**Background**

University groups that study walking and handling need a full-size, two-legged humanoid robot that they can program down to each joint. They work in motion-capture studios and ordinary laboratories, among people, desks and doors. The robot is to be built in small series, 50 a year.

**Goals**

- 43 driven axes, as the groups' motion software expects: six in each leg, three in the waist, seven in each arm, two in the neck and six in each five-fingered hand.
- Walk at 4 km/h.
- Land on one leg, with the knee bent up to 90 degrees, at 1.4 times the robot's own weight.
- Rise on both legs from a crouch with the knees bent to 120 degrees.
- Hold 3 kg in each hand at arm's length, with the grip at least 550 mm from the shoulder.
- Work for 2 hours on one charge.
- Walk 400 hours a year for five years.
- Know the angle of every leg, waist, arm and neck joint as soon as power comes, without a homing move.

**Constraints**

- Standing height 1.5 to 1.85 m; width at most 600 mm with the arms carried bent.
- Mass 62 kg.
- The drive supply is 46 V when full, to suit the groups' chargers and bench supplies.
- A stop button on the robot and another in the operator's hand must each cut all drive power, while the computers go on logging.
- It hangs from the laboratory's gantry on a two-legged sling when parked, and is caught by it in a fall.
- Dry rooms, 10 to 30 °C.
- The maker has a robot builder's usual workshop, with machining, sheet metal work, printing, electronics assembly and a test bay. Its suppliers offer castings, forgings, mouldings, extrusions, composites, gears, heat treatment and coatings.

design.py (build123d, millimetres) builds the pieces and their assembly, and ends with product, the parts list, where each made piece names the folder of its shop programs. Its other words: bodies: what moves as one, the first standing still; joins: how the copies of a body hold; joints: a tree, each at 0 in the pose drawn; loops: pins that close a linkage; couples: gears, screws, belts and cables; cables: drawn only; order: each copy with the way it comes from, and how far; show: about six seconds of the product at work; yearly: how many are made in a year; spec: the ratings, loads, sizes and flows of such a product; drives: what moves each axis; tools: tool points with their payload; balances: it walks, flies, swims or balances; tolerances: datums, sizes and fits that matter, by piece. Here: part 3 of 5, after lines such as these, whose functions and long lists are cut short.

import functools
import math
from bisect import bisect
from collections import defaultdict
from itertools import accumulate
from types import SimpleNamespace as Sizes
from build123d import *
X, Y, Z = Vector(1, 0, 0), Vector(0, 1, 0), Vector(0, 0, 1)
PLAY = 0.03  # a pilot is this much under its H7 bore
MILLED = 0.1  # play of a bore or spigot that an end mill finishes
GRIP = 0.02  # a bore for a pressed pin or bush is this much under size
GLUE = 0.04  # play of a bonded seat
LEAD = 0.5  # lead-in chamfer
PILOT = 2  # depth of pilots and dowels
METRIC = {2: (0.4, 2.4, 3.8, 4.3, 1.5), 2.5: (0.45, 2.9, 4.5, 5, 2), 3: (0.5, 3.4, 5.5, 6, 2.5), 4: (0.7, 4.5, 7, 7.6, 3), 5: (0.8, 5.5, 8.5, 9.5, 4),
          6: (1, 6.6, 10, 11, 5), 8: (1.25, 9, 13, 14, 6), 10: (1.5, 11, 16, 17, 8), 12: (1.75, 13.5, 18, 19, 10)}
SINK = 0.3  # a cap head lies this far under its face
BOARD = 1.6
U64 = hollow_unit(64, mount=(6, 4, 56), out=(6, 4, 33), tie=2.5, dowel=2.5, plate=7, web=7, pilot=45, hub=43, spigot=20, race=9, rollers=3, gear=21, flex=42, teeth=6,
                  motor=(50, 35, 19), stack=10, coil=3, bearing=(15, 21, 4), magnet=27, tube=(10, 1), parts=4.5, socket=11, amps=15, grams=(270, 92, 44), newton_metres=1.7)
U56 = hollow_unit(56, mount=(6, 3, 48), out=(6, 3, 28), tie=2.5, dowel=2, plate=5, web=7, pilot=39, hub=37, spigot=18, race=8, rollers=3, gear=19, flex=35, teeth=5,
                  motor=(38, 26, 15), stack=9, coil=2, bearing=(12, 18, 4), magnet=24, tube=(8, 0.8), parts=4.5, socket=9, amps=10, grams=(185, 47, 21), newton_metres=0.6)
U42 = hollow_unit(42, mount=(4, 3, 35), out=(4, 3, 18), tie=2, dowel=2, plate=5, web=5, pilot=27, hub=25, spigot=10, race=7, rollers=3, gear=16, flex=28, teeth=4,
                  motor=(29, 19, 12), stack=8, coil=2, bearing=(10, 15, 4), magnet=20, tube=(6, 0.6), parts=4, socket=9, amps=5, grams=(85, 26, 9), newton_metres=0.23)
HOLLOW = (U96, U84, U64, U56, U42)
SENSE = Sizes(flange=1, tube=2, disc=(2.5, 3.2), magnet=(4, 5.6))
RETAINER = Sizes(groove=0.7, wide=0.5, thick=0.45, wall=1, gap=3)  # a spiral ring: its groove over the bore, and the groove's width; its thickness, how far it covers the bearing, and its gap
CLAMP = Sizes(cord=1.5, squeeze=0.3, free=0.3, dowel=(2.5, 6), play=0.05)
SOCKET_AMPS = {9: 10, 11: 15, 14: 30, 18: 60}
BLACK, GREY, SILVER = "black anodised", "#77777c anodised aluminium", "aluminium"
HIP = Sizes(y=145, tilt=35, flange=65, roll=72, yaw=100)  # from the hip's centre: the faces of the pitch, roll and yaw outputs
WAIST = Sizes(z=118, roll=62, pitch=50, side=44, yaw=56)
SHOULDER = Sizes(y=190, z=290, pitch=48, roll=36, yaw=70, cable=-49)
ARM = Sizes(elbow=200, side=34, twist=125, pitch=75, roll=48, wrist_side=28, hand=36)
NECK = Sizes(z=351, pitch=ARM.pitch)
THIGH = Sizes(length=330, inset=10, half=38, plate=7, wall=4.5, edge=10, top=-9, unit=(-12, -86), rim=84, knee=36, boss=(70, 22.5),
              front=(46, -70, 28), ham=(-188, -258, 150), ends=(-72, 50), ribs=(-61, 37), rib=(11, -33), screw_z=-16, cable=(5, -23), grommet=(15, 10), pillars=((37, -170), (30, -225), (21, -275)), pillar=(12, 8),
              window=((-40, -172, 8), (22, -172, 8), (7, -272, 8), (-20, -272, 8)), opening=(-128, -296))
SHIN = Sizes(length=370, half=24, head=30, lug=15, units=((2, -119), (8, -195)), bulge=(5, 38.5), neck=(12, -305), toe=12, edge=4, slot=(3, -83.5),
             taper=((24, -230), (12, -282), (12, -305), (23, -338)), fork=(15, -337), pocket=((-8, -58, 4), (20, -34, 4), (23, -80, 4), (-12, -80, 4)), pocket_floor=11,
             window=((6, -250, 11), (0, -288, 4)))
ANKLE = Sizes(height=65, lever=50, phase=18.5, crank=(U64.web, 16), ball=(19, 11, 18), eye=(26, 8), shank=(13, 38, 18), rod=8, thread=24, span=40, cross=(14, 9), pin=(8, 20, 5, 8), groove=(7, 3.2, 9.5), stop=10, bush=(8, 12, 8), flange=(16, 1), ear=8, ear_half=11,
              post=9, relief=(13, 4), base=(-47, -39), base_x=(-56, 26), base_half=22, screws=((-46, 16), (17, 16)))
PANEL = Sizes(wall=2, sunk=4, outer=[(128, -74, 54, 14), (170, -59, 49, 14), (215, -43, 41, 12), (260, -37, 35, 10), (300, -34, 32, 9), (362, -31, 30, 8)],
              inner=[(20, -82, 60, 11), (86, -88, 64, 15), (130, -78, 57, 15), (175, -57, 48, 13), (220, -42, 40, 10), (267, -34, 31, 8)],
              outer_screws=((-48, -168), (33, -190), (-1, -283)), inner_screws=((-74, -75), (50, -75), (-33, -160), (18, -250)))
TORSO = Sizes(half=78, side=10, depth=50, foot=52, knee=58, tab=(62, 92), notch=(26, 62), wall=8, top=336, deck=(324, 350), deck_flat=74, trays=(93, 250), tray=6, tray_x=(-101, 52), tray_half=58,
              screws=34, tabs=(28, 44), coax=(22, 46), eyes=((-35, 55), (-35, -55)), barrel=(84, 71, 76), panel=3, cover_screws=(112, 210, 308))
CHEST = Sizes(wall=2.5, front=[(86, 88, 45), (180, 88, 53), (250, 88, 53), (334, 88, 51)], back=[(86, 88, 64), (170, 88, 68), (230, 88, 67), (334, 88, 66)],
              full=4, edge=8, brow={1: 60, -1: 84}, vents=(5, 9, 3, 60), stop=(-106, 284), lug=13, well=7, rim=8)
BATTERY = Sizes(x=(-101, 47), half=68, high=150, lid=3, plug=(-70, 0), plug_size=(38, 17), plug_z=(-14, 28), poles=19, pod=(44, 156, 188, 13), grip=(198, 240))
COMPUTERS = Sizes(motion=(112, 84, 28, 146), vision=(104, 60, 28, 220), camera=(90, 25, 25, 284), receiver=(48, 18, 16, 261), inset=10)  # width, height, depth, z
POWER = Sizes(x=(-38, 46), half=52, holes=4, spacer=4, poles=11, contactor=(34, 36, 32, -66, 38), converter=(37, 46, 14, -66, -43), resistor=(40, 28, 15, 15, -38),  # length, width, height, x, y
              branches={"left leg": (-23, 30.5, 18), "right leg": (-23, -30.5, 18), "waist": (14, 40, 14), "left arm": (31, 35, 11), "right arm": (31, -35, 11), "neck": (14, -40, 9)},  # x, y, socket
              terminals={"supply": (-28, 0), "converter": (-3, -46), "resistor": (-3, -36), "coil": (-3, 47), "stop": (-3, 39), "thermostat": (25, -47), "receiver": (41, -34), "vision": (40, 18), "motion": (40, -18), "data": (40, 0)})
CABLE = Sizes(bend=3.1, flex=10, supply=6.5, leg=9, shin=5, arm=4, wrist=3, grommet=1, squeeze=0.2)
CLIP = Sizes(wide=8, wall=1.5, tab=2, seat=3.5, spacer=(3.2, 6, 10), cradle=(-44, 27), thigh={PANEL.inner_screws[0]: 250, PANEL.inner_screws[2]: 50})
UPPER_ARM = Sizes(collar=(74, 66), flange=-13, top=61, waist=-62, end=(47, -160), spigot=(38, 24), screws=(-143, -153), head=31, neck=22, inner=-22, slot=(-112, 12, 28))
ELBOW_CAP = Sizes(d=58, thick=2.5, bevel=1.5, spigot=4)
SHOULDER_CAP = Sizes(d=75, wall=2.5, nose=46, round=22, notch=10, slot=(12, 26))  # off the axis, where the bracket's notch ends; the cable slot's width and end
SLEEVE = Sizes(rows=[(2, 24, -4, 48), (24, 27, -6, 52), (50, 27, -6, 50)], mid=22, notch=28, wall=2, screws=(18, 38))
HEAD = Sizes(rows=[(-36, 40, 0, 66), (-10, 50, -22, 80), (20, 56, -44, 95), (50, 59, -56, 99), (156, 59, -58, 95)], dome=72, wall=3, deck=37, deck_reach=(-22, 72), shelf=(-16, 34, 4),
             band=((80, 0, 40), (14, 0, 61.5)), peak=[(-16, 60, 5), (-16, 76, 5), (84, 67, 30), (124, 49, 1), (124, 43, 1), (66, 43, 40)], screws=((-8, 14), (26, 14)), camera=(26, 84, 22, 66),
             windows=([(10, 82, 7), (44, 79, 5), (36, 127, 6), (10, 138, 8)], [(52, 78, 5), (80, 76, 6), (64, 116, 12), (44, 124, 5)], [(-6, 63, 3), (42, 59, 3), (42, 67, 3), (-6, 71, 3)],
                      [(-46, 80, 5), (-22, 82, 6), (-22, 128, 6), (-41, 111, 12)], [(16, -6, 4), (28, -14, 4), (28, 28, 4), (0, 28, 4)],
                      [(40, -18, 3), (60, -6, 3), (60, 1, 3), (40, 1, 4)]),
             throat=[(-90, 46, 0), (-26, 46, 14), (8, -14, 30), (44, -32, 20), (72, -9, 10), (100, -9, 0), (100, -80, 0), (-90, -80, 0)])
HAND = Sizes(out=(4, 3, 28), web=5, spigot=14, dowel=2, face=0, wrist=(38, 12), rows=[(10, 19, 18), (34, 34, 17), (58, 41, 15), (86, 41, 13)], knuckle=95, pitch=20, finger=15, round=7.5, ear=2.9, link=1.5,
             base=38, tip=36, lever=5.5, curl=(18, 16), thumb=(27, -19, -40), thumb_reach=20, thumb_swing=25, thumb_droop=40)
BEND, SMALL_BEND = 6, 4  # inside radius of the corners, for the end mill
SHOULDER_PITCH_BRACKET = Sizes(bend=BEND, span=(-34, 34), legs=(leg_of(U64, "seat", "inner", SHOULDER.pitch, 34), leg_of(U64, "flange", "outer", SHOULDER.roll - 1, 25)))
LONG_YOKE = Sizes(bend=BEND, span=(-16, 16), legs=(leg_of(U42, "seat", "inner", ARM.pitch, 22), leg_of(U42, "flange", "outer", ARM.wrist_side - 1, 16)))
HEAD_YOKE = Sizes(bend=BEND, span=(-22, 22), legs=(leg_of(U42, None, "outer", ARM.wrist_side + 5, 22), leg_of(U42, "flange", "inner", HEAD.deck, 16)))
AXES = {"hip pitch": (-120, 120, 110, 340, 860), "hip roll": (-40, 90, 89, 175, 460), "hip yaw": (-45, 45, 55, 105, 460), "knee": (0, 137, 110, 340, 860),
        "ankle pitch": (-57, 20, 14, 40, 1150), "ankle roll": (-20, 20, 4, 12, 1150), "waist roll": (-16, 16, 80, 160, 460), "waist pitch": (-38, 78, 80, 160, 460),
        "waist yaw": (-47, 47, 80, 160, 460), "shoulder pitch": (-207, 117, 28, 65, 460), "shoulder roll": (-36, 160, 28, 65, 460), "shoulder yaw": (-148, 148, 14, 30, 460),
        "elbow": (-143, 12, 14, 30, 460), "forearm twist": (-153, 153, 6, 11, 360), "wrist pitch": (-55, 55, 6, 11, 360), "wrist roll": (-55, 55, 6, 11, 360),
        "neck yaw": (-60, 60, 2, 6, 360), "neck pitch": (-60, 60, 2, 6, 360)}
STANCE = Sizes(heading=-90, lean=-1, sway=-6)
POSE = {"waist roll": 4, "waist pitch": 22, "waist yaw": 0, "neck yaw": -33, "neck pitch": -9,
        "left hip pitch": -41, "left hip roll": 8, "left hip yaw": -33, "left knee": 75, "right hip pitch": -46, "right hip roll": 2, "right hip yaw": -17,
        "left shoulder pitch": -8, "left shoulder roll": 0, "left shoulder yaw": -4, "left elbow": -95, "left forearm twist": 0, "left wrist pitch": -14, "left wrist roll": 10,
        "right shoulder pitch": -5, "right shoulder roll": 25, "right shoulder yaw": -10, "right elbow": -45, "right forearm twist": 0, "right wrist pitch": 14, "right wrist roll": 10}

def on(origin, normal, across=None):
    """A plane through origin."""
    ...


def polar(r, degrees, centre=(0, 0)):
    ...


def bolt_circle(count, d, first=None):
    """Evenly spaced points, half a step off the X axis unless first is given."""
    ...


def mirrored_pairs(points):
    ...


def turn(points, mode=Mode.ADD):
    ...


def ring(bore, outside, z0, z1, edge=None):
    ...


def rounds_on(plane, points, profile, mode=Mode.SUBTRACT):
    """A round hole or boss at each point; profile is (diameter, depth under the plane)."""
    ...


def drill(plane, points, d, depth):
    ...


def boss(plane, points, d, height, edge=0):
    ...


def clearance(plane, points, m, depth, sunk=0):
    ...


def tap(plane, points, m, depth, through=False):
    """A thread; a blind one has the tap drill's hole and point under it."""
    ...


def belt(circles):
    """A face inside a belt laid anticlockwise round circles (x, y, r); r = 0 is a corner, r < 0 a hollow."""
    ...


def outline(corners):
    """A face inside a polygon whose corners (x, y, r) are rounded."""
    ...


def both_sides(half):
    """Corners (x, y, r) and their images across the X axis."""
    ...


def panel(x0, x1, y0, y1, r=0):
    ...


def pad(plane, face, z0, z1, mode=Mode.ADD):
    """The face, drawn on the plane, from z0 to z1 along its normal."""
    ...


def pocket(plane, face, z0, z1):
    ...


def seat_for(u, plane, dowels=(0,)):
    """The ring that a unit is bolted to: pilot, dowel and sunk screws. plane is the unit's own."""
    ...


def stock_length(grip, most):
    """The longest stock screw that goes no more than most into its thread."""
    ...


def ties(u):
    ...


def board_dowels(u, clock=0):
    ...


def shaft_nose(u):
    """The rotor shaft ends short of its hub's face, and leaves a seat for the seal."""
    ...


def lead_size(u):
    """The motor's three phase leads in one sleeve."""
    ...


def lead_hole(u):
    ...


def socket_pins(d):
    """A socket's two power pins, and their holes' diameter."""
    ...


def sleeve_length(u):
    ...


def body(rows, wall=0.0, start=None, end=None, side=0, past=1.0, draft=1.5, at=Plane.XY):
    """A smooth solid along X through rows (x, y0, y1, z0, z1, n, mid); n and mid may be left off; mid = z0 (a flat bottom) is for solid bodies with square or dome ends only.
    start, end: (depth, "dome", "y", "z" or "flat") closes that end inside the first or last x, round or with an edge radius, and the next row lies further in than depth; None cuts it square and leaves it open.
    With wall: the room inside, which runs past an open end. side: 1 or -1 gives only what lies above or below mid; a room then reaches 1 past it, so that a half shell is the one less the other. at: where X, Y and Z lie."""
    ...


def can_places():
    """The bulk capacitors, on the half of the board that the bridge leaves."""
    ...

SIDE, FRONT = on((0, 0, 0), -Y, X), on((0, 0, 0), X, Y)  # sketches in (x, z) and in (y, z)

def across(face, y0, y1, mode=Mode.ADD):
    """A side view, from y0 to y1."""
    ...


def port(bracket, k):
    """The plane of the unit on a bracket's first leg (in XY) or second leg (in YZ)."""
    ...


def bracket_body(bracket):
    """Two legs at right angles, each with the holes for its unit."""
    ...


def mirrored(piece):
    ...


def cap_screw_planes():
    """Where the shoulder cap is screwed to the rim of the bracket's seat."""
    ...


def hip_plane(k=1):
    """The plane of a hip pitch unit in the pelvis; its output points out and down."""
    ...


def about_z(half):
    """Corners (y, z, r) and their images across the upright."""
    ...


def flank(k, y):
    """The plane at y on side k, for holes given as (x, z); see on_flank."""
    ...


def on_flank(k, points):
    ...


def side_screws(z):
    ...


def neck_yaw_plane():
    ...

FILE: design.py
def make_deck():
    """Ties the side frames and carries the neck and the lifting eyes."""
    t, (z0, z1) = TORSO, TORSO.deck
    with BuildPart() as part:
        pad(FRONT, outline([(-t.half, z0, 0), (t.half, z0, 0), (t.half, t.top, 0), (t.deck_flat, z1, 5), (-t.deck_flat, z1, 5), (-t.half, t.top, 0)]), -t.depth, t.depth)
        pocket(Plane.XY, outline(both_sides([(t.depth - 5, 56, 8), (-14, 56, 8), (-14, 30, 8), (5 - t.depth, 30, 8)])), z0, z1 - U42.plate)
        seat_for(U42, neck_yaw_plane())
        tap(Plane.XY.offset(z1), t.eyes, 8, 15)
        tap(Plane.XY.offset(z1), box_screws(POWER.resistor), 3, U42.plate, through=True)  # the deck is the braking resistor's heat sink
        drill(Plane.XY.offset(z1), [t.coax], 2 * CABLE.arm, U42.plate)  # for the head camera's cable
        for k in (1, -1):
            tap(flank(k, t.half), on_flank(k, side_screws(z0 + 5)), 4, 10)
    return part.part


def make_eye_bolt():
    """M8; its ring swivels toward the pull."""
    with BuildPart() as part:
        turn([(0, -13), (8, -13), (8, 0), (26, 0), (26, 8, 1), (0, 8)])
        with Locations(SIDE.shift_origin((0, 0, 22))):
            Torus(15, 5)
    return part.part


def board_holes():
    return [(x, k * (POWER.half - POWER.holes)) for x in (POWER.x[0] + POWER.holes, POWER.x[1] - POWER.holes) for k in (1, -1)]


def box_screws(box):
    """Its length lies along X."""
    return [(box[3] + k * (box[0] / 2 + 4), box[4]) for k in (1, -1)]


def make_tray():
    """The floor under the battery; the roof over it, which carries the power board, is the same."""
    t, (x0, x1), (near, far), plug, plug_half = TORSO, TORSO.tray_x, TORSO.tabs, BATTERY.plug[0], BATTERY.plug_size[0] / 2 + 2
    with BuildPart() as part:
        pad(Plane.XY, outline(both_sides([(x1, t.tray_half, 0), (far, t.tray_half + 6, 6), (far, t.half, 0), (near, t.half, 0), (near, t.tray_half, 6), (-near, t.tray_half, 6), (-near, t.half, 0), (-far, t.half, 0),
                                          (-far, t.tray_half, 6), (x0, t.tray_half - 10, 8)])), 0, t.tray)
        pocket(Plane.XY, panel(-26, 34, -38, 38, 10), 0, t.tray)
        pocket(Plane.XY, panel(plug - 14, plug + 14, -plug_half, plug_half, 7), 0, t.tray)
        tap(Plane.XY.offset(t.tray), board_holes() + box_screws(POWER.contactor) + box_screws(POWER.converter), 3, t.tray, through=True)
        for k in (1, -1):
            tap(flank(k, t.half), on_flank(k, side_screws(t.tray / 2)), 3, 8)
        for k, x in ((1, x1), (-1, x0)):
            tap(on((x, 0, t.tray / 2), k * X), [(tray_edge(k), 0), (-tray_edge(k), 0)], 3, 8)
    return part.part


def tray_edge(k):
    """Half the distance of the screws in a tray's front (k = 1) or rear edge."""
    return TORSO.tray_half - 3 if k > 0 else 12


def computer_screws(width, height, depth, z):
    inset = COMPUTERS.inset
    return [(k * (width / 2 - inset), z + j * (height / 2 - inset)) for k, j in (((1, 1), (-1, -1), (1, -1), (-1, 1)) if height > 40 else ((1, 0), (-1, 0)))]


def plate_screws(k):
    return [(j * tray_edge(k), z + TORSO.tray / 2) for z in TORSO.trays for j in (1, -1)]


def make_computer_plate():
    """Drawn flat, in the front view."""
    c, t = COMPUTERS, TORSO
    with BuildPart() as part:
        pad(Plane.XY, outline(about_z([(t.tray_half + 4, t.trays[0] - 4, 5), (t.tray_half + 4, t.trays[1] + 12, 8), (c.camera[0] / 2, c.camera[3] + 10, 6)])), 0, t.panel)
        for width, height, _, z in (c.motion, c.vision):
            pocket(Plane.XY, panel(20 - width / 2, width / 2 - 20, z + 14 - height / 2, z + height / 2 - 14, 8), 0, t.panel)
        clearance(Plane.XY.offset(t.panel), plate_screws(1) + [p for box in (c.motion, c.vision, c.camera, c.receiver) for p in computer_screws(*box)], 3, t.panel)
    return part.part


def make_computer(width, height, depth, z):
    """A cased computer with a finned face, on the plate's front view."""
    with BuildPart() as part:
        pad(Plane.XY, panel(-width / 2, width / 2, z - height / 2, z + height / 2, 6), 0, depth)
        for k in range(-4, 5):
            pocket(Plane.XY, panel(9 * k - 2, 9 * k + 2, z + 8 - height / 2, z + height / 2 - 8), depth - 4, depth)
        drill(Plane.XY.offset(7), computer_screws(width, height, depth, z), 3, 7)
    return part.part


def make_depth_camera():
    width, height, depth, z = COMPUTERS.camera
    with BuildPart() as part:
        pad(Plane.XY, panel(-width / 2, width / 2, z - height / 2, z + height / 2, height / 2 - 1), 0, depth)
        drill(Plane.XY.offset(depth), [(y, z) for y in (-30, -10, 18, 32)], 9, 1)
        drill(Plane.XY.offset(7), computer_screws(*COMPUTERS.camera), 3, 7)
    return part.part


def make_stop_receiver():
    """Its aerial lies inside, behind the plastic chest cover."""
    width, height, depth, z = COMPUTERS.receiver
    with BuildPart() as part:
        pad(Plane.XY, panel(-width / 2, width / 2, z - height / 2, z + height / 2, 3), 0, depth)
        drill(Plane.XY.offset(7), computer_screws(*COMPUTERS.receiver), 3, 7)
    return part.part


def plug_face(wider):
    """The battery's plug: one end has its corners cut off, so that it fits one way only."""
    x, y = (size / 2 + wider for size in BATTERY.plug_size)
    return outline(both_sides([(x, y - 3, 0), (x - 3, y, 0), (-x, y, 0)]))


def battery_plug_plane():
    return on((*BATTERY.plug, TORSO.trays[0] + TORSO.tray + BATTERY.high), Z, Y)


def make_battery_plug():
    with BuildPart() as part:
        pad(Plane.XY, plug_face(GRIP), *BATTERY.plug_z)
    return part.part


def pod_face(wider):
    width, low, high, _ = BATTERY.pod
    return panel(-width / 2 - wider, width / 2 + wider, low - wider, high + wider, 4 + wider)


def make_battery():
    """It slides in from behind, between the trays. Its lid is screwed to them, and has the grip and the pod, which looks through the back cover."""
    b, z0, (width, low, high, deep) = BATTERY, TORSO.trays[0] + TORSO.tray, BATTERY.pod
    face = on((b.x[0] - b.lid - deep, 0, (low + high) / 2), -X, -Y)
    with BuildPart() as part:
        pad(Plane.XY, outline(both_sides([(b.x[1], b.half, 4), (b.x[0], b.half, 16)])), z0, z0 + b.high)
        pad(FRONT, panel(-22, 22, TORSO.trays[0] - 1, TORSO.trays[1] + TORSO.tray + 1, 4), b.x[0] - b.lid, b.x[0])
        pocket(FRONT, panel(-18, 18, *b.grip, 8), b.x[0] - b.lid, b.x[0] + 16)
        pad(FRONT, pod_face(0), b.x[0] - b.lid - deep, b.x[0])
        rounds_on(face, [(-width / 4, 0)], [(18, 0), (18, 3)])
        boss(face.offset(-3), [(-width / 4, 0)], 14, 2, LEAD)  # the on/off button, sunk against knocks
        pocket(face, panel(width / 4 - 4.5, width / 4 + 4.5, -8.5, 8.5, 2), -8, 0)  # the charging socket, XT60
        clearance(on((b.x[0] - b.lid, 0, 0), -X, -Y), plate_screws(-1), 3, b.lid)
        pocket(battery_plug_plane(), plug_face(0), b.plug_z[0], 0)
    return part.part


def make_power_board():
    with BuildPart() as part:
        pad(Plane.XY, panel(*POWER.x, -POWER.half, POWER.half, 3), 0, BOARD)
        drill(Plane.XY.offset(BOARD), board_holes(), 3.2, BOARD)
        for x, y, d in POWER.branches.values():
            drill(on((x, y, BOARD), Z, Y), *socket_pins(d), BOARD)
    return part.part


def cover_screws():
    return [(k * (TORSO.half + TORSO.side / 2), z) for z in TORSO.cover_screws for k in (1, -1)]


def cover_plane(k, x=0):
    """The front view on the chest (k = 1) or on the back, x off the side frames."""
    return on((k * (TORSO.depth + x), 0, 0), k * X, k * Y)


def torso_shell(k):
    """The skin in front (k = 1) or behind, with lugs that sit on the side frames' edges. Past the rim, the screws' wells are open to the side."""
    c, points = CHEST, cover_screws()
    rows = [(z, -half, half, -deep, deep, c.full, 0) for z, half, deep in (c.front if k > 0 else c.back)]
    skin, room = (body(rows, wall, side=1, start=(c.edge, "flat"), end=(c.brow[k], "y"), at=on((k * TORSO.depth, 0, 0), k * X, Z)) for wall in (0, c.wall))
    with BuildPart() as inside:
        add(room)
        drill(cover_plane(k, 80), points, c.lug, 82)
    with BuildPart() as part:
        add(skin)
        add(inside.part, mode=Mode.SUBTRACT)
        rounds_on(cover_plane(k, c.rim), points, [(c.well, 0), (c.well, c.rim - PANEL.sunk), (3.5, c.rim - PANEL.sunk), (3.5, c.rim + 2)])
        for y, z in points:
            pocket(cover_plane(k), belt([(y, z, c.well / 2), (y + math.copysign(c.well, y), z, c.well / 2)]), c.rim, 80)
    return part.part

def vents(k, z0):
    count, pitch, high, width = CHEST.vents
    for n in range(count):
        pocket(cover_plane(k), panel(-width / 2, width / 2, z0 + n * pitch, z0 + n * pitch + high, high / 2 - 0.1), 1, 80)


def make_chest_cover():
    width, height, _, z = COMPUTERS.camera
    with BuildPart() as part:
        add(torso_shell(1))
        vents(1, 108)
        pocket(cover_plane(1), panel(-width / 2, width / 2, z - height / 2 + 2, z + height / 2 - 2, height / 2 - 3), 1, 80)
    return part.part


def stop_plane():
    return on((CHEST.stop[0], 0, CHEST.stop[1]), -X)


def make_back_cover():
    with BuildPart() as part:
        add(torso_shell(-1))
        vents(-1, 108)
        vents(-1, 205)
        pocket(FRONT, pod_face(1), BATTERY.x[0] - 30, BATTERY.x[0])  # for the battery's button and charging socket
        boss(stop_plane().offset(-10), [(0, 0)], 36, 10)
        drill(stop_plane().offset(30), [(0, 0)], 30, 30)
        drill(stop_plane().offset(-3), [(0, 0)], 29, 12)
        drill(stop_plane(), [(0, 0)], 16.4, 3)
    return part.part


def make_stop_button():
    with BuildPart() as part:
        turn([(0, -26), (14, -26), (14, -12), (16, -12), (16, 0), (21, 0), (21, 3), (14, 3), (14, 8), (27, 8), (27, 14, 2), (0, 16)])
    return part.part


# ================================================================ arm
def make_shoulder_cap():
    """A round pod over the roll unit, drawn on that unit's plane."""
    c, seat = SHOULDER_CAP, SHOULDER_PITCH_BRACKET.legs[0]
    nose, inner = U64.face - SHOULDER.roll - c.nose, c.d - 2 * c.wall
    with BuildPart() as room:
        turn([(0, seat.thick), (2 * seat.radius + 0.6, seat.thick), (inner, nose + c.wall + c.round), (inner, nose + c.wall), (0, nose + c.wall)])
        fillet(room.edges().sort_by(Axis.Z)[0], c.round - c.wall)
    with BuildPart() as part:
        turn([(0, seat.thick), (c.d - 1, seat.thick), (c.d, -14), (c.d, nose), (0, nose)])
        fillet(part.edges().sort_by(Axis.Z)[0], c.round)
        add(room.part, mode=Mode.SUBTRACT)
        pocket(Plane.XY, panel(-c.d, 0, -seat.radius - 0.3, seat.radius + 0.3), -BEND - 1, seat.thick)
        pocket(Plane.XY, panel(-c.d, -c.notch, -c.d, c.d), -BEND - 1, 0)  # notch and slot end on blunt edges
        pocket(Plane.XY, panel(-c.d, -20, -c.slot[0] / 2, c.slot[0] / 2), U64.end - 8, 0)
        pocket(Plane.XY, panel(-c.d, -c.slot[1], -c.slot[0] / 2, c.slot[0] / 2), nose, 0)
        for plane in cap_screw_planes():
            at = on(port(SHOULDER_PITCH_BRACKET, 0).to_local_coords(plane.origin), -plane.z_dir)
            pad(at, panel(-4, 14, -3.5, 3.5), 0, 2.5)
            rounds_on(at.offset(8), [(0, 0)], [(6.4, 0), (6.4, 5.5), (3.5, 5.5), (3.5, 8)])
    return part.part


def make_arm_collar():
    """The seat of the shoulder yaw unit, drawn on that unit's plane."""
    outside, circle = UPPER_ARM.collar
    with BuildPart() as part:
        turn([(U56.pilot, 0), (outside, 0, LEAD), (outside, U56.plate, LEAD), (U56.pilot, U56.plate)])
        seat_for(U56, Plane.XY)
        clearance(Plane.XY.offset(U56.plate), bolt_circle(6, circle, 0), 3, U56.plate, 3 + SINK)
    return part.part


def make_upper_arm():
    """A tapered tube; the yaw unit centres in its top, the elbow's spigot in its foot."""
    a, top = UPPER_ARM, -U56.face
    (end, z), (spigot, deep), (outside, circle), (level, wide, long) = a.end, a.spigot, a.collar, a.slot
    with BuildPart() as part:
        turn([(U56.d + 0.1, top, LEAD), (outside - 2, top), (outside - 2, a.flange + 2), (a.top, a.flange - 4), (a.top, a.waist), (end, z + 20), (end, z, LEAD), (spigot, z, LEAD), (spigot, z + deep + 8),
              (U56.d - 13, z + deep + 8 + 0.01), (U56.d + 0.1, a.waist - 2)])
        tap(Plane.XY.offset(top), bolt_circle(6, circle, 0), 3, 12, through=True)
        for k in (1, -1):
            clearance(flank(k, end / 2 + 1), on_flank(k, [(0, height) for height in a.screws]), 3, end / 2, 3)
        pocket(on((0, 0, level), -Y, X), panel(-wide / 2, wide / 2, -long / 2, long / 2, wide / 2 - 0.01), 0, a.top)  # a T plug passes it
    return part.part


def elbow_plane():
    return on((0, ARM.side - U56.face, -ARM.elbow), Y, -Z)


def make_elbow_housing():
    a, plane = UPPER_ARM, elbow_plane()
    (spigot, high), z = a.spigot, a.end[1]
    with BuildPart() as part:
        across(belt([(0, -ARM.elbow, a.head), (a.neck + 8, z - 8, -8), (a.neck, z, 0), (-a.neck, z, 0), (-a.neck - 8, z - 8, -8)]), a.inner, ARM.side - 1)
        boss(Plane.XY.offset(z), [(0, 0)], spigot - MILLED, high, LEAD)
        drill(Plane.XY.offset(z + high), [(0, 0)], spigot - 14, high)
        drill(flank(-1, -a.inner), on_flank(-1, [(0, -ARM.elbow)]), U56.d + 0.6, plane.origin.Y - a.inner)
        seat_for(U56, plane)
        for k in (1, -1):
            tap(flank(k, spigot / 2), on_flank(k, [(0, level) for level in a.screws]), 3, 9, through=True)
    return part.part


def make_elbow_cap():
    """A smooth disc over the elbow's screws, bonded in the bracket's pilot bore with a weak compound, so that it can be pried off."""
    c, spigot = ELBOW_CAP, U56.spigot - GLUE
    with BuildPart() as part:
        turn([(0, c.thick), (c.d, c.thick, c.bevel), (c.d, 0, 0.3), (spigot, 0), (spigot, -c.spigot, LEAD), (0, -c.spigot)])
    return part.part


def make_sleeve():
    """Slides over the long yoke from its corner; drawn on the yoke's own planes."""
    s, (seat, foot) = SLEEVE, LONG_YOKE.legs
    rows = [(x, -half, half, z0, z1, (2.5, 4.5), s.mid) for x, half, z0, z1 in s.rows]
    with BuildPart() as inside:
        add(body(rows, s.wall))
        pocket(Plane.XY, panel(-5, 60, -30, 30), -10, 0)
    with BuildPart() as part:
        add(body(rows))
        add(inside.part, mode=Mode.SUBTRACT)
        pocket(Plane.XY, outline(both_sides([(seat.reach, seat.radius + 0.8, 0), (0, foot.radius + 0.5, 0)])), 0, seat.thick + BEND)
        pocket(Plane.XY, panel(s.notch, 60, -3, 3, 2.9), s.mid, 60)
        rounds_on(Plane.XY.offset(-8).reverse(), [(x, 0) for x in s.screws], [(6.4, 0), (6.4, 5.5), (3.5, 5.5), (3.5, 9)])
    return part.part


# ================================================================ head
def head_yoke_plane():
    return on((0, ARM.wrist_side + HEAD_YOKE.legs[1].thick, HEAD.deck), -Z, -Y)


def camera_screws():
    return mirrored_pairs([(HEAD.camera[3] - 4, 14)])


def make_head_yoke():
    """Drawn as a bracket; its deck reaches forward to the camera."""
    yoke, thick = head_yoke_plane(), HEAD_YOKE.legs[0].thick
    flat = lambda points: [tuple(yoke.to_local_coords(Vector(x, y, 0)))[:2] for x, y in points]
    with BuildPart() as part:
        add(bracket_body(HEAD_YOKE))
        (x0, y0), (x1, y1) = flat([(HEAD.deck_reach[0], 21), (HEAD.deck_reach[1], -22)])
        pad(Plane.XY, panel(x0, x1, min(y0, y1), max(y0, y1), 5), 0, thick)
        tap(Plane.XY.offset(thick), flat(mirrored_pairs(HEAD.screws)), 3, thick, through=True)
        clearance(Plane.XY.reverse(), [(x, -y) for x, y in flat(camera_screws())], 3, thick, 3 + SINK)
    return part.part


def make_stereo_camera():
    """It hangs under the yoke's deck."""
    deep, width, high, x = HEAD.camera
    top = HEAD.deck - HEAD_YOKE.legs[0].thick
    with BuildPart() as part:
        pad(FRONT, panel(-width / 2, width / 2, top - high, top, 9), x - deep / 2, x + deep / 2)
        boss(on((x + deep / 2, 0, top - high / 2), X), [(31.5, 0), (-31.5, 0)], 15, 3, 1)
        drill(Plane.XY.offset(top), camera_screws(), 3, 7)
    return part.part


def make_helmet():
    """An open frame: crown, peak and jaw, with a shelf that sits on the yoke."""
    h, (x0, x1, shelf) = HEAD, HEAD.shelf
    rows = [(z, -half, half, back, front, 2.2) for z, half, back, front in h.rows]
    skin, room = (body(rows, wall, end=(h.dome, "dome"), draft=0, at=on((0, 0, 0), X, Z)) for wall in (0, h.wall))
    with BuildPart() as inside:
        add(room)
        pocket(Plane.XY, panel(x0, x1, -80, 80), h.deck, h.deck + shelf)
    with BuildPart() as part:
        pad(Plane.XY, belt(list(h.band)), 0, 100)
        across(outline(h.peak), -80, 80, Mode.INTERSECT)
        add(skin)
        add(inside.part, mode=Mode.SUBTRACT)
        for corners in (*h.windows, h.throat):
            across(outline(corners), -80, 80, Mode.SUBTRACT)
        pocket(FRONT, panel(-h.camera[1] / 2 - 1, h.camera[1] / 2 + 1, h.deck - h.camera[2] - 7, h.deck + 0.5, 5), x1 + 1, 130)
        rounds_on(Plane.XY.offset(170), mirrored_pairs(h.screws), [(8, 0), (8, 170 - h.deck - shelf), (3.5, 170 - h.deck - shelf), (3.5, 170 - h.deck + 1)])
    return part.part


# ================================================================ hands, bought; fingers are drawn along -Z and curl toward +X
def finger_planes():
    """The four knuckles, little finger first."""
    return [on(((n - 1.5) * HAND.pitch, 0, -HAND.knuckle), Z, -Y) for n in range(4)]


def link_pins():
    """In the side view: the link's pin on the palm, and on the finger tip."""
    return polar(HAND.lever, 40), polar(HAND.lever, 140)


def knuckle_ears(plane):
    """An ear on either side of a finger: one with the finger's pin, one with the link's."""
    h = HAND
    near, far = h.finger / 2 + 0.2, h.pitch - h.finger / 2 - 0.2 - h.ear
    with BuildPart(mode=Mode.PRIVATE) as ears:
        for y0, y1 in ((-near - h.ear, -near), (far, far + h.ear)):
            across(belt([(0, 0, h.round), (h.round, 12, 0), (-h.round, 12, 0)]), y0, y1)
        boss(flank(1, -near), [(0, 0)], 3.9, h.finger - 2)
        boss(flank(-1, -far), on_flank(-1, link_pins()[:1]), 1.9, far - near)
    add(plane * ears.part)


def palm_rows():
    return [(s, -half, half, -thick, thick, 2 + s / 45, 0) for s, half, thick in HAND.rows]


def thumb_plane():
    return on(HAND.thumb, Z, X)


def make_left_palm():
    """With the wrist flange; the six screw drives lie inside."""
    h, (d, high) = HAND, HAND.wrist
    with BuildPart() as part:
        add(body(palm_rows(), side=1, at=on((0, 0, 0), -Y, -Z)))
        turn([(0, PILOT), (h.spigot - PLAY, PILOT), (h.spigot - PLAY, 0), (d + 2, 0, 1), (d + 2, -high, 1), (0, -high)])
        pad(Plane.XY, panel(-41, 41, -h.round, h.round), 9 - h.knuckle, 12 - h.knuckle)
        for plane in finger_planes():
            knuckle_ears(plane)
        drill(thumb_plane().offset(12), [(0, 0)], 20.4, 24)
        pocket(thumb_plane(), outline([(0, 13, 0), (0, 0, 0), (-14, 0, 0), (-14, -20, 0), (30, -20, 0), (30, 13, 0)]), -12, 12)
        drill(Plane.XY, bolt_circle(h.out[0], h.out[2]), 3, 8)
    return part.part


def make_left_hand_back():
    with BuildPart() as part:
        add(body(palm_rows(), side=1, at=on((0, 0, 0), Y, -Z)))
        pocket(Plane.XY, panel(-50, 50, -50, 50), -HAND.wrist[1], 0)
        pocket(Plane.XY, panel(-50, 50, -HAND.round, HAND.round), 8 - HAND.knuckle, 12 - HAND.knuckle)
    return part.part


def thumb_knuckle():
    """In the thumb base, which swings about Z."""
    c, s = polar(1, HAND.thumb_droop)
    return on((HAND.thumb_reach, 0, -6), (-c, 0, s), (-s, 0, -c))


def make_left_thumb_base():
    with BuildPart() as part:
        ring(0, 20, -11.9, 11.9, 1)
        pad(thumb_knuckle(), panel(-HAND.round, HAND.round, -10.6, 12.3, 2), 9, 16)
        knuckle_ears(thumb_knuckle())
    return part.part


def make_right_palm():
    return mirrored(make_left_palm())


def make_right_hand_back():
    return mirrored(make_left_hand_back())


def make_right_thumb_base():
    return mirrored(make_left_thumb_base())


def make_finger_base():
    h, half = HAND, HAND.finger / 2
    with BuildPart() as part:
        across(belt([(0, 0, h.round), (0, -h.base, h.round - 0.5)]), -half, half)
        fillet([e for e in part.edges() if abs(abs(e.center().Y) - half) < 0.01], 2.5)
        for k in (1, -1):
            across(outline([(-12, 6 - h.base, 0), (-12, -50, 0), (12, -50, 0), (12, 17 - h.base, 0), (0, 9 - h.base, 0)]), k * 3, k * half, Mode.SUBTRACT)
        drill(flank(1, half), [(0, 0)], 4, h.finger)
        boss(flank(1, -half), on_flank(1, [(0, -h.base)]), 2.9, h.finger)
    return part.part


def make_finger_tip():
    h, half = HAND, HAND.finger / 2
    with BuildPart() as part:
        across(belt([(0, 0, h.round - 0.5), (2, 5 - h.tip, 5)]), -half, half)
        pad(FRONT, outline(about_z([(half, 10, 0), (half, -14, 30), (half - 2, -h.tip, 5)])), -15, 15, Mode.INTERSECT)
        across(outline([(-12, 10, 0), (-12, -7.5, 0), (0, -7.5, 0), (12, -16, 0), (12, 10, 0)]), -3.1, 3.1, Mode.SUBTRACT)
        drill(flank(1, half), [(0, 0)], 3, h.finger)
        for k in (1, -1):
            boss(flank(k, half - 1), on_flank(k, link_pins()[1:]), 1.9, h.link + 1.2)
    return part.part


def finger_pose():
    """Base and tip on their knuckle, and the link's two pins there."""
    base = Rot(0, -HAND.curl[0], 0)
    tip = base * Pos(0, 0, -HAND.base) * Rot(0, -HAND.curl[1], 0)
    (x0, z0), (x1, z1) = link_pins()
    return base, tip, Vector(x0, 0, z0), (tip * Pos(x1, 0, z1)).position


def make_finger_link():
    _, _, a, b = finger_pose()
    ends = [(0, 0), (0, -(a - b).length)]
    with BuildPart() as part:
        across(belt([(*p, 2) for p in ends]), -HAND.link / 2, HAND.link / 2)
        drill(flank(1, 1), on_flank(1, ends), 2, 2)
    return part.part


# ================================================================ where the copies stand
places, kinds, bodies = defaultdict(list), {}, defaultdict(list)
joins, joints, couples, loops, drives, cables, order, ports = [], [], [], [], [], [], [], {}


def made(name, material, finish, folder=None):
    kinds[name] = {"folder": folder or name.lower().replace(" ", "_"), "material": material, "finish": finish}
    return name


def bought(name, what, finish=None, **more):
    kinds[name] = {"bought": what, **({"finish": finish} if finish else {}), **more}
    return name


def put(piece, body, where):
    """One more copy of a piece, on a body; gives the copy's name."""
    places[piece].append(where)
    bodies[body].append(copy := f"{piece}-{len(places[piece])}")
    return copy


def point(where, p=(0, 0, 0)):
    return [round(v, 4) for v in (where * Pos(*p)).position]


def way(where, v=Z):
    return [round(c, 6) for c in (where * Pos(*v)).position - where.position]


def step(copies, where, v=Z, travel=40, then=None):
    """A step of the assembly: the copies come from v, as where has it; with then, they first come in from that side."""
    copies, first = [copies] if isinstance(copies, str) else list(copies), way(where, v)
    return {"put": copies, "path": [[travel * c for c in first], way(where, then)]} if then else {"put": copies, "from": first, "travel": travel}


def group(name, first, *steps):
    """Builds a group aside, and gives its name."""
    order.append({"group": name, "steps": [{"put": [first] if isinstance(first, str) else list(first)}, *steps]})
    return "@" + name


def tapped(points, m, z0, z1):
    return [{"male": False, "d": m, "pitch": METRIC[m][0], "from": [x, y, z0], "to": [x, y, z1]} for x, y in points]


def screws(body, where, points, m, length, button=False):
    """Screws whose heads bear on the plane where, and the step that drives them."""
    piece = bought(f"{'Button screw' if button else 'Screw'} M{m}x{length}", f"{'ISO7380' if button else 'ISO4762'} M{m}x{length}", "steel")
    return step([put(piece, body, where * Pos(x, y)) for x, y in points], where, Z, length + 2 * m)


def hinge(name, parent, child, where, axis=Z, span=None, kind="hinge"):
    joints.append({"name": name, "type": kind, "on": parent, "moves": child, "at": point(where), "axis": way(where, axis), **({"range": span} if span else {})})


def ball_bearing(bearing, fixed, turning, where, loose=False):
    """Both rings of a sealed bearing; a loose one has the larger clearance that a pressed thin ring needs."""
    size = "x".join(map(str, bearing))
    what, grams = f"sealed deep-groove ball bearing {size}" + ", clearance C3" * loose, round(0.002 * (bearing[1] ** 2 - bearing[0] ** 2) * bearing[2], 1)
    return (put(bought(f"Bearing {size} outer", what, "steel", material="bearing steel 100Cr6", grams=grams), fixed, where),
            put(bought(f"Bearing {size} inner", what, "steel", material="bearing steel 100Cr6", grams=grams), turning, where))


def wave_spring(u, body, where):
    return put(bought(f"Wave spring {u.d}", f"wave spring washer for a bore of {u.bearing[1]}, {2 * u.bearing[1]} N", "steel", material="spring steel", flexible=True), body, where)


def socket_and_plug(name, d, board, body, top, fuse=None):
    """A socket on a board, and its T plug; notes where the plug's mouths are, and the step that plugs it. Gives the step that solders the socket."""
    socket = put(bought(f"Socket {d}", f"keyed hybrid socket, {d} mm, 2 power and 2 data contacts, {SOCKET_AMPS[d]} A", "black plastic", grams=round(d**2 / 50, 1)), body, top)
    what = f"latching hybrid T plug, {d} mm, 2 power and 2 data contacts, {SOCKET_AMPS[d]} A" + (f", with a {fuse} A fuse in its outgoing side" if fuse else "")
    plug = put(bought(f"{'Fused plug' if fuse else 'Plug'} {d}", what, "black plastic", grams=round(d**2 / 30, 1)), body, top)
    joins.extend([[socket, board, "solder"], [plug, socket, "press"]])  # a latch holds the plug
    ports[name] = Sizes(socket=d, case=body, top=top, plugging=step(plug, top, Z, 12))
    return step(socket, top, Z, 10)


FUSED = {"knee": 15, "elbow": 5}  # the cable is thinner from these plugs on
CHAIN_ENDS = ("lower crank", "waist pitch", "neck pitch")  # the data pair is terminated in these units
PASSED_BY = ("elbow", "waist yaw")  # no cable runs through these: it goes on from their T plug


def driver(name, u, case, at, clock=0):
    """A unit's driver board with its sockets, as a group. No cable hangs on it: the unit is closed on the bench, and plugged in the robot."""
    under, top = at * Pos(0, 0, u.board) * Rot(180, 0, clock), at * Pos(0, 0, u.board - BOARD) * Rot(180, 0, clock)
    board = put(made(f"Driver board {u.d}", "FR4", "green plastic"), case, under)
    fittings, inside, contacts = [socket_and_plug(name, u.socket, board, case, top, FUSED.get(name.split()[-1]))], flipped(under), "2 power and 2 data contacts"
    if u in HOLLOW:
        socket = put(bought(f"Tube socket {u.d}", f"keyed stack-through socket for a bore of {u.way:g}, {contacts}, {u.amps} A", "black plastic", grams=round(u.socket**2 / 150, 1)), case, inside)
        joins.append([socket, board, "solder"])
        fittings.append(step(socket, inside, Z, 10))
        if name.endswith(CHAIN_ENDS):
            plug = put(bought(f"End plug {u.d}", f"slim latching plug for a bore of {u.way:g}, 100 ohm across the data contacts", "black plastic", grams=round(u.way**2 / 70, 1)), case, inside)
            joins.append([plug, socket, "press"])
            fittings.append(step(plug, inside, Z, 10))
        elif not name.endswith(PASSED_BY):
            what = f"slim push-pull plug for a bore of {u.way:g}, {contacts}, {u.amps} A, with strain relief and a release sleeve {sleeve_length(u):g} long"
            ports[name].tube_plug = put(bought(f"Tube plug {u.d}", what, "black plastic", grams=round(u.way**2 / 40, 1)), case, inside)
            joins.append([ports[name].tube_plug, socket, "press"])
    else:
        cans = [put(bought("Bulk capacitor", "hybrid polymer capacitor 180 uF 63 V, 10 x 16.5", "aluminium", grams=2), case, top * Pos(p)) for p in can_places()]
        joins.extend([can, board, "solder"] for can in cans)
        fittings.append(step(cans, top, Z, 10))
    vars(ports[name]).update(u=u, at=at, clock=clock)
    return group(name + " driver", board, *fittings)


def board_clamp(u, case, at, seat, clock=0):
    """The steps that press a driver board's dowels into its seat, and lay the O-ring into its cover."""
    c, (d, length) = CLAMP, CLAMP.dowel
    dowels = [put(bought(f"Dowel {d}x{length}", f"ISO2338 {d}x{length}", "steel"), case, at * Pos(x, y, u.board - length / 2)) for x, y in board_dowels(u, clock)]
    cushion = put(bought(f"Board O-ring {int(u.room)}", f"ORING {int(u.room)}x{c.cord}", "black rubber", material="rubber NBR"), case, at * Pos(0, 0, u.board - BOARD - (c.cord - c.squeeze) / 2))
    joins.extend([dowel, seat, "press"] for dowel in dowels)
    return step(dowels, at, -Z, 10), step(cushion, at, Z, 10)


def encoders(u, d, rotor_body, at, out, out_at):
    """The rotor's magnet ring, and the output's code disc on its tube or rod d."""
    fast = bought(f"Rotor encoder ring {u.d}" if u in HOLLOW else "Encoder magnet", f"two-pole encoder magnet ring {u.tail}x{u.magnet}", "dark grey paint", grams=round(u.magnet**2 / 170, 1))
    slow = bought(f"Code disc {u.d}", f"absolute reflective code disc on a plastic hub, bore {d}", "steel", material="glass", grams=round(u.track / 30, 1))
    return put(fast, rotor_body, at * Pos(0, 0, u.board + SENSE.magnet[0])), put(slow, out, out_at * Pos(0, 0, u.board))


def hollow_joint(name, u, ratio, case, at, out, out_at, joint=None, sense=1, planetary=False):
    """A hollow unit, as a group. Its housing stands at at on the body case, its output at out_at on the body out."""
    rotor_body, width, (reducer_g, stator_g, rotor_g) = name + " rotor", u.bearing[2], u.grams
    tag = f"{u.d} i{round(ratio)}"
    what = f"{'compound planetary gearbox with stepped planets,' if planetary else 'high-torque strain wave reducer'} {u.d} mm, {ratio}:1, hollow, with crossed-roller output bearing and lip seal"
    part = lambda piece, share, body, where, finish="steel", **more: put(bought(f"{piece} {tag}", what, finish, material="alloy steel 42CrMo4", grams=round(share * reducer_g), **more), body, where)
    race = part("Output race", 0.25, case, at, "blackened steel", threads=tapped(bolt_circle(u.mount[0], u.mount[2]), u.mount[1], 0, -u.race))
    hub = part("Output hub", 0.33, out, out_at, threads=tapped(bolt_circle(u.out[0], u.out[2]), u.out[1], u.face, u.face - 2.5 * u.out[1]))
    spline = part("Ring gear" if planetary else "Circular spline", 0.3, case, at, "blackened steel", threads=tapped(ties(u), u.tie, u.front, u.front + u.tapped))
    flex = part("Planet stages" if planetary else "Flexspline", 0.1 if planetary else 0.05, out, out_at)
    wave = part("Input sun" if planetary else "Wave generator", 0.02 if planetary else 0.07, rotor_body, at)
    motor = f"frameless brushless motor {u.motor[0]} mm, 48 V, {u.newton_metres} N m peak, with thermistor"
    stator = put(bought(f"Stator {u.d}", motor, "copper", grams=stator_g), case, at)
    magnets = put(bought(f"Rotor {u.d}", motor, "dark grey paint", grams=rotor_g), rotor_body, at)
    clocked = at * Rot(0, 0, -90 * planetary)
    housing, plate, cover = (put(made(f"{piece} {u.d}", "aluminium 7075-T6", BLACK), case, clocked) for piece in ("Housing", "End plate", "Cover"))
    shaft = put(made(f"Rotor shaft {u.d}", "alloy steel 42CrMo4", "steel"), rotor_body, at)
    tube = put(made(f"Cable tube {u.d}", "stainless steel 304", "stainless steel"), out, out_at)
    front, rear = (ball_bearing(u.bearing, case, rotor_body, at * Pos(0, 0, z - width), loose=True) for z in (u.seat0, u.seat1))
    spring = wave_spring(u, case, at * Pos(0, 0, u.seat1 - width - u.spring))
    seal = put(bought(f"O-ring {u.d}", f"ORING {u.recess + 2}x{u.cord}", "black rubber", material="rubber NBR"), case, at * Pos(0, 0, u.front + 0.4 * u.cord))
    retainer = put(bought(f"Retaining ring {u.d}", f"spiral retaining ring for a bore of {u.bearing[1]}", "steel", material="spring steel", flexible=True), case, at * Pos(0, 0, u.seat0 + RETAINER.wide - RETAINER.thick))
    what = f"lip seal {u.tube[0]}x{u.bearing[0]}x{u.seal}, without a spring"
    wiper = put(bought(f"Tube seal {u.d}", what, "black rubber", material="rubber FKM", grams=round(u.bearing[0] / 30, 1)), rotor_body, at * Pos(0, 0, shaft_nose(u)))
    (fast, slow), (doweling, cushioning) = encoders(u, u.tube[0], rotor_body, at, out, out_at), board_clamp(u, case, clocked, plate)
    liner = put(bought(f"Lead bush {u.d}", f"insulating sleeve, bore {lead_size(u) + 0.2:.1f}", "white plastic", grams=0.1), case, clocked * Pos(*lead_hole(u)))
    joins.extend([[liner, plate, "glue"], [stator, housing, "glue"], [magnets, shaft, "glue"], [wave, shaft, "press"], [front[1], shaft, "press"], [rear[1], shaft, "press"],
                  [retainer, housing, "snap"], [wiper, wave, "press"], [tube, hub, "glue"], [fast, shaft, "glue"], [slow, tube, "glue"]])
    hinge(rotor_body, case, rotor_body, at)
    couples.append({"follows": rotor_body, "drive": joint or name, "ratio": sense * ratio * (1 if planetary else -1), "between": [wave, flex], "unit": True})
    board = driver(name, u, case, at, 90 * planetary)
    spindle, back = group(rotor_body, shaft, step(magnets, at, -Z), step(rear, at, -Z)), group(name + " rear", plate, doweling, step(spring, at))
    reducer, lid = group(name + " reducer", [race, hub, spline, flex], step(tube, at, -Z, 60)), group(name + " cover", cover, cushioning)
    ports[name].motor, ports[name].out, ports[name].out_at = [stator, magnets], out, out_at
    # Front bearing and wave generator go on in the open, with the shaft's bare tail on an anvil, so that no ball feels the press; the reducer then slides over them, with its tube.
    return group(name + " unit", housing, step(stator, at, -Z), step(spindle, at, -Z, 70), step(back, at, -Z), step(liner, at, -Z), step(front, at), step(retainer, at), step(wave, at), step(wiper, at), step(fast, at, -Z),
                 step(seal, at), step(reducer, at, Z, 70), step(slow, at, -Z), step(board, at, -Z), step(lid, at, -Z), screws(case, flipped(at * Pos(0, 0, u.tie_head)), ties(u), u.tie, u.tie_length))


def seat_screws(u, body, at):
    count, m, circle = u.mount
    grip = u.plate - m - SINK
    return screws(body, at * Pos(0, 0, grip), bolt_circle(count, circle), m, stock_length(grip, u.race - 1))


def flange_screws(u, body, at, thick, points=None):
    count, m, circle = u.out
    grip = thick - m - SINK
    return screws(body, at * Pos(0, 0, u.face + grip), points or bolt_circle(count, circle), m, stock_length(grip, 2 * m))


def sided(place, k):
    """A plane or place of the left side, or its mirror on the right (k = -1)."""
    plane = place if isinstance(place, Plane) else Plane(place)
    flip = lambda v: Vector(v.X, k * v.Y, v.Z)
    return on(flip(plane.origin), flip(plane.z_dir), flip(plane.x_dir)).location


def root(function, low, high):
    """Where a function that changes sign between low and high is nought."""
    for _ in range(45):
        middle = (low + high) / 2
        low, high = (middle, high) if (function(middle) > 0) == (function(low) > 0) else (low, middle)
    return middle


def turned(axis, k, angle):
    return Location((0, 0, 0), (k * axis.X, axis.Y, k * axis.Z), angle)


SIDES = {"left": 1, "right": -1}
# Each axis: the link that it is on, the link that it moves, its place on the first, and its direction.
LEG = [("hip pitch", "pelvis", "hip yoke", (0, HIP.y, 0), hip_plane().z_dir), ("hip roll", "hip yoke", "hip", (0, 0, 0), X), ("hip yaw", "hip", "thigh", (0, 0, -HIP.yaw), Z),
       ("knee", "thigh", "shin", (0, -THIGH.inset, -THIGH.length), Y), ("ankle pitch", "shin", "ankle", (0, 0, -SHIN.length), Y), ("ankle roll", "ankle", "foot", (0, 0, 0), X)]
SPINE = [("waist roll", "pelvis", "waist yoke", (0, 0, WAIST.z), X), ("waist pitch", "waist yoke", "waist", (0, 0, WAIST.pitch), Y), ("waist yaw", "waist", "torso", (0, 0, WAIST.yaw), Z),
         ("neck yaw", "torso", "neck", (0, 0, NECK.z), Z), ("neck pitch", "neck", "head", (0, 0, NECK.pitch), Y)]
LIMB = [("shoulder pitch", "torso", "shoulder yoke", (0, SHOULDER.y, SHOULDER.z), Y), ("shoulder roll", "shoulder yoke", "shoulder", (0, 0, 0), X), ("shoulder yaw", "shoulder", "upper arm", (0, 0, -SHOULDER.yaw), Z),
        ("elbow", "upper arm", "elbow yoke", (0, 0, -ARM.elbow), Y), ("forearm twist", "elbow yoke", "forearm", (0, 0, -ARM.twist), Z), ("wrist pitch", "forearm", "wrist", (0, 0, -ARM.pitch), Y),
        ("wrist roll", "wrist", "hand", (0, 0, -ARM.roll), X)]
frames = {}


def named(side, name):
    return name if not side or name in ("pelvis", "torso") else f"{side} {name}"


def lay(chain, side=""):
    k = SIDES.get(side, 1)
    for axis, parent, child, (x, y, z), direction in chain:
        frames[named(side, child)] = frames[named(side, parent)] * Pos(x, k * y, z) * turned(direction, k, POSE.get(named(side, axis), 0))


def level_foot(side, knee):
    """Bends the knee, sets the ankle so that the sole is level, and gives the ankle's height."""
    POSE[f"{side} knee"] = knee
    lay(LEG, side)
    x, y, z = (way(frames[f"{side} shin"], v)[2] for v in (X, Y, Z))
    POSE[f"{side} ankle pitch"], POSE[f"{side} ankle roll"] = math.degrees(math.atan2(x, z)), -SIDES[side] * math.degrees(math.asin(y))
    lay(LEG, side)
    return frames[f"{side} foot"].position.Z


frames["pelvis"] = Rot(0, 0, STANCE.heading) * Rot(0, STANCE.lean, 0) * Rot(STANCE.sway, 0, 0)
frames["pelvis"] = Pos(0, 0, ANKLE.height - level_foot("left", POSE["left knee"])) * frames["pelvis"]
level_foot("left", POSE["left knee"])
level_foot("right", root(lambda knee: level_foot("right", knee) - ANKLE.height, 45, 110))
lay(SPINE)
for side in SIDES:
    lay(LIMB, side)
for side, chain in [("", SPINE), *((side, chain) for chain in (LEG, LIMB) for side in SIDES)]:
    for axis, parent, child, _, direction in chain:
        k, name = SIDES.get(side, 1), named(side, axis)
        hinge(name, named(side, parent), named(side, child), frames[named(side, child)], Vector(k * direction.X, direction.Y, k * direction.Z), [round(v - POSE[name], 1) for v in AXES[axis][:2]])


def alloy(name, body, where, finish=SILVER):
    return put(made(name, "aluminium 7075-T6", finish), body, where)


def printed(name, body, where):
    # Covers and bushes are printed in a tough resin, as suits small lots. Their material
    return put(made(name, "resin", "#17171a plastic"), body, where)


def flipped(where):
    return where * Rot(180, 0, 0)


def cabled(name, link):
    """The steps that glue a bush into the link's bore at a unit's output, and push the onward cable's slim plug in through it. No T plug has to pass a bush."""
    unit = ports[name]
    bush = printed(f"Cable bush {unit.u.d}", unit.out, unit.out_at)
    joins.append([bush, link, "glue"])
    return [step(bush, unit.out_at, Z, unit.u.web + 2), step(unit.tube_plug, unit.at, Z, sleeve_length(unit.u) + unit.u.web)]


def clip(d, body, at, raised=False):
    """The steps that put a clip for a cable d at its place; a raised one has a spacer under it."""
    spacer = [put(bought("Clip spacer", "aluminium spacer {}x{}x{}".format(*CLIP.spacer), BLACK, grams=0.5), body, at * Pos(0, 0, -CLIP.spacer[2]))] if raised else []
    band = put(bought(f"Cable clip {d}", f"rubber-lined aluminium P-clip for a cable of {d}, hole 3.4", "black rubber", material="aluminium 5052-H32", grams=d / 5), body, at)
    return [step(copy, at, Z, 14) for copy in (*spacer, band)]


class Bracket:
    """A bracket on a link. Its first leg lies along x, its second along z, and corner is where they meet."""

    def __init__(self, name, sizes, body, corner, x, z, k=1, finish=SILVER):
        self.sizes, self.body, self.k = sizes, body, k
        self.place = frames[body] * sided(on(corner, z, x), k)
        self.copy = alloy(name, body, self.place, finish)

    def unit(self, n):
        return self.place * sided(port(self.sizes, n), self.k)

    def screws(self, n):
        leg = self.sizes.legs[n]
        return seat_screws(leg.u, self.body, self.unit(n)) if leg.role == "seat" else flange_screws(leg.u, self.body, self.unit(n), leg.thick)

    def fitted(self, n, what=None, cable=None, travel=12):
        """The steps that put it, or the group that it is in, on the output at leg n. cable: the unit whose cable goes on through that leg."""
        return [step(what or self.copy, self.unit(n), Z, travel), self.screws(n), *(cabled(cable, self.copy) if cable else [])]


def sense_of(name, at):
    """1 if the joint's axis points as the unit's does."""
    return round(Vector(next(j for j in joints if j["name"] == name)["axis"]).dot(Vector(way(at))))


def drive(name, unit=None, **more):
    _, _, rated, peak, speed = AXES[name.removeprefix("left ").removeprefix("right ")]
    drives.append({"joint": name, "by": ports[unit or name].motor, "rated": rated, "peak": peak, "speed": speed, **more})

def seated(name, u, ratio, case, at, out, out_at, travel=None, plug=True):
    """The steps that bolt a joint's hollow unit to its seat, and plug it; it comes along its axis by travel, or else from the side."""
    inverted = next(j for j in joints if j["name"] == name)["moves"] == case
    unit = hollow_joint(name, u, ratio, case, at, out, out_at, sense=sense_of(name, at) * (-1 if inverted else 1))
    drive(name)
    return [step(unit, at, -Z, travel) if travel else step(unit, at, -Z, u.face + PILOT + 1, 120 * X), seat_screws(u, case, at)] + [ports[name].plugging] * plug


def between(name, ratio, seat, n, flange, m, clock=0):
    return seated(name, seat.sizes.legs[n].u, ratio, seat.body, seat.unit(n) * Rot(0, 0, clock), flange.body, flange.unit(m))
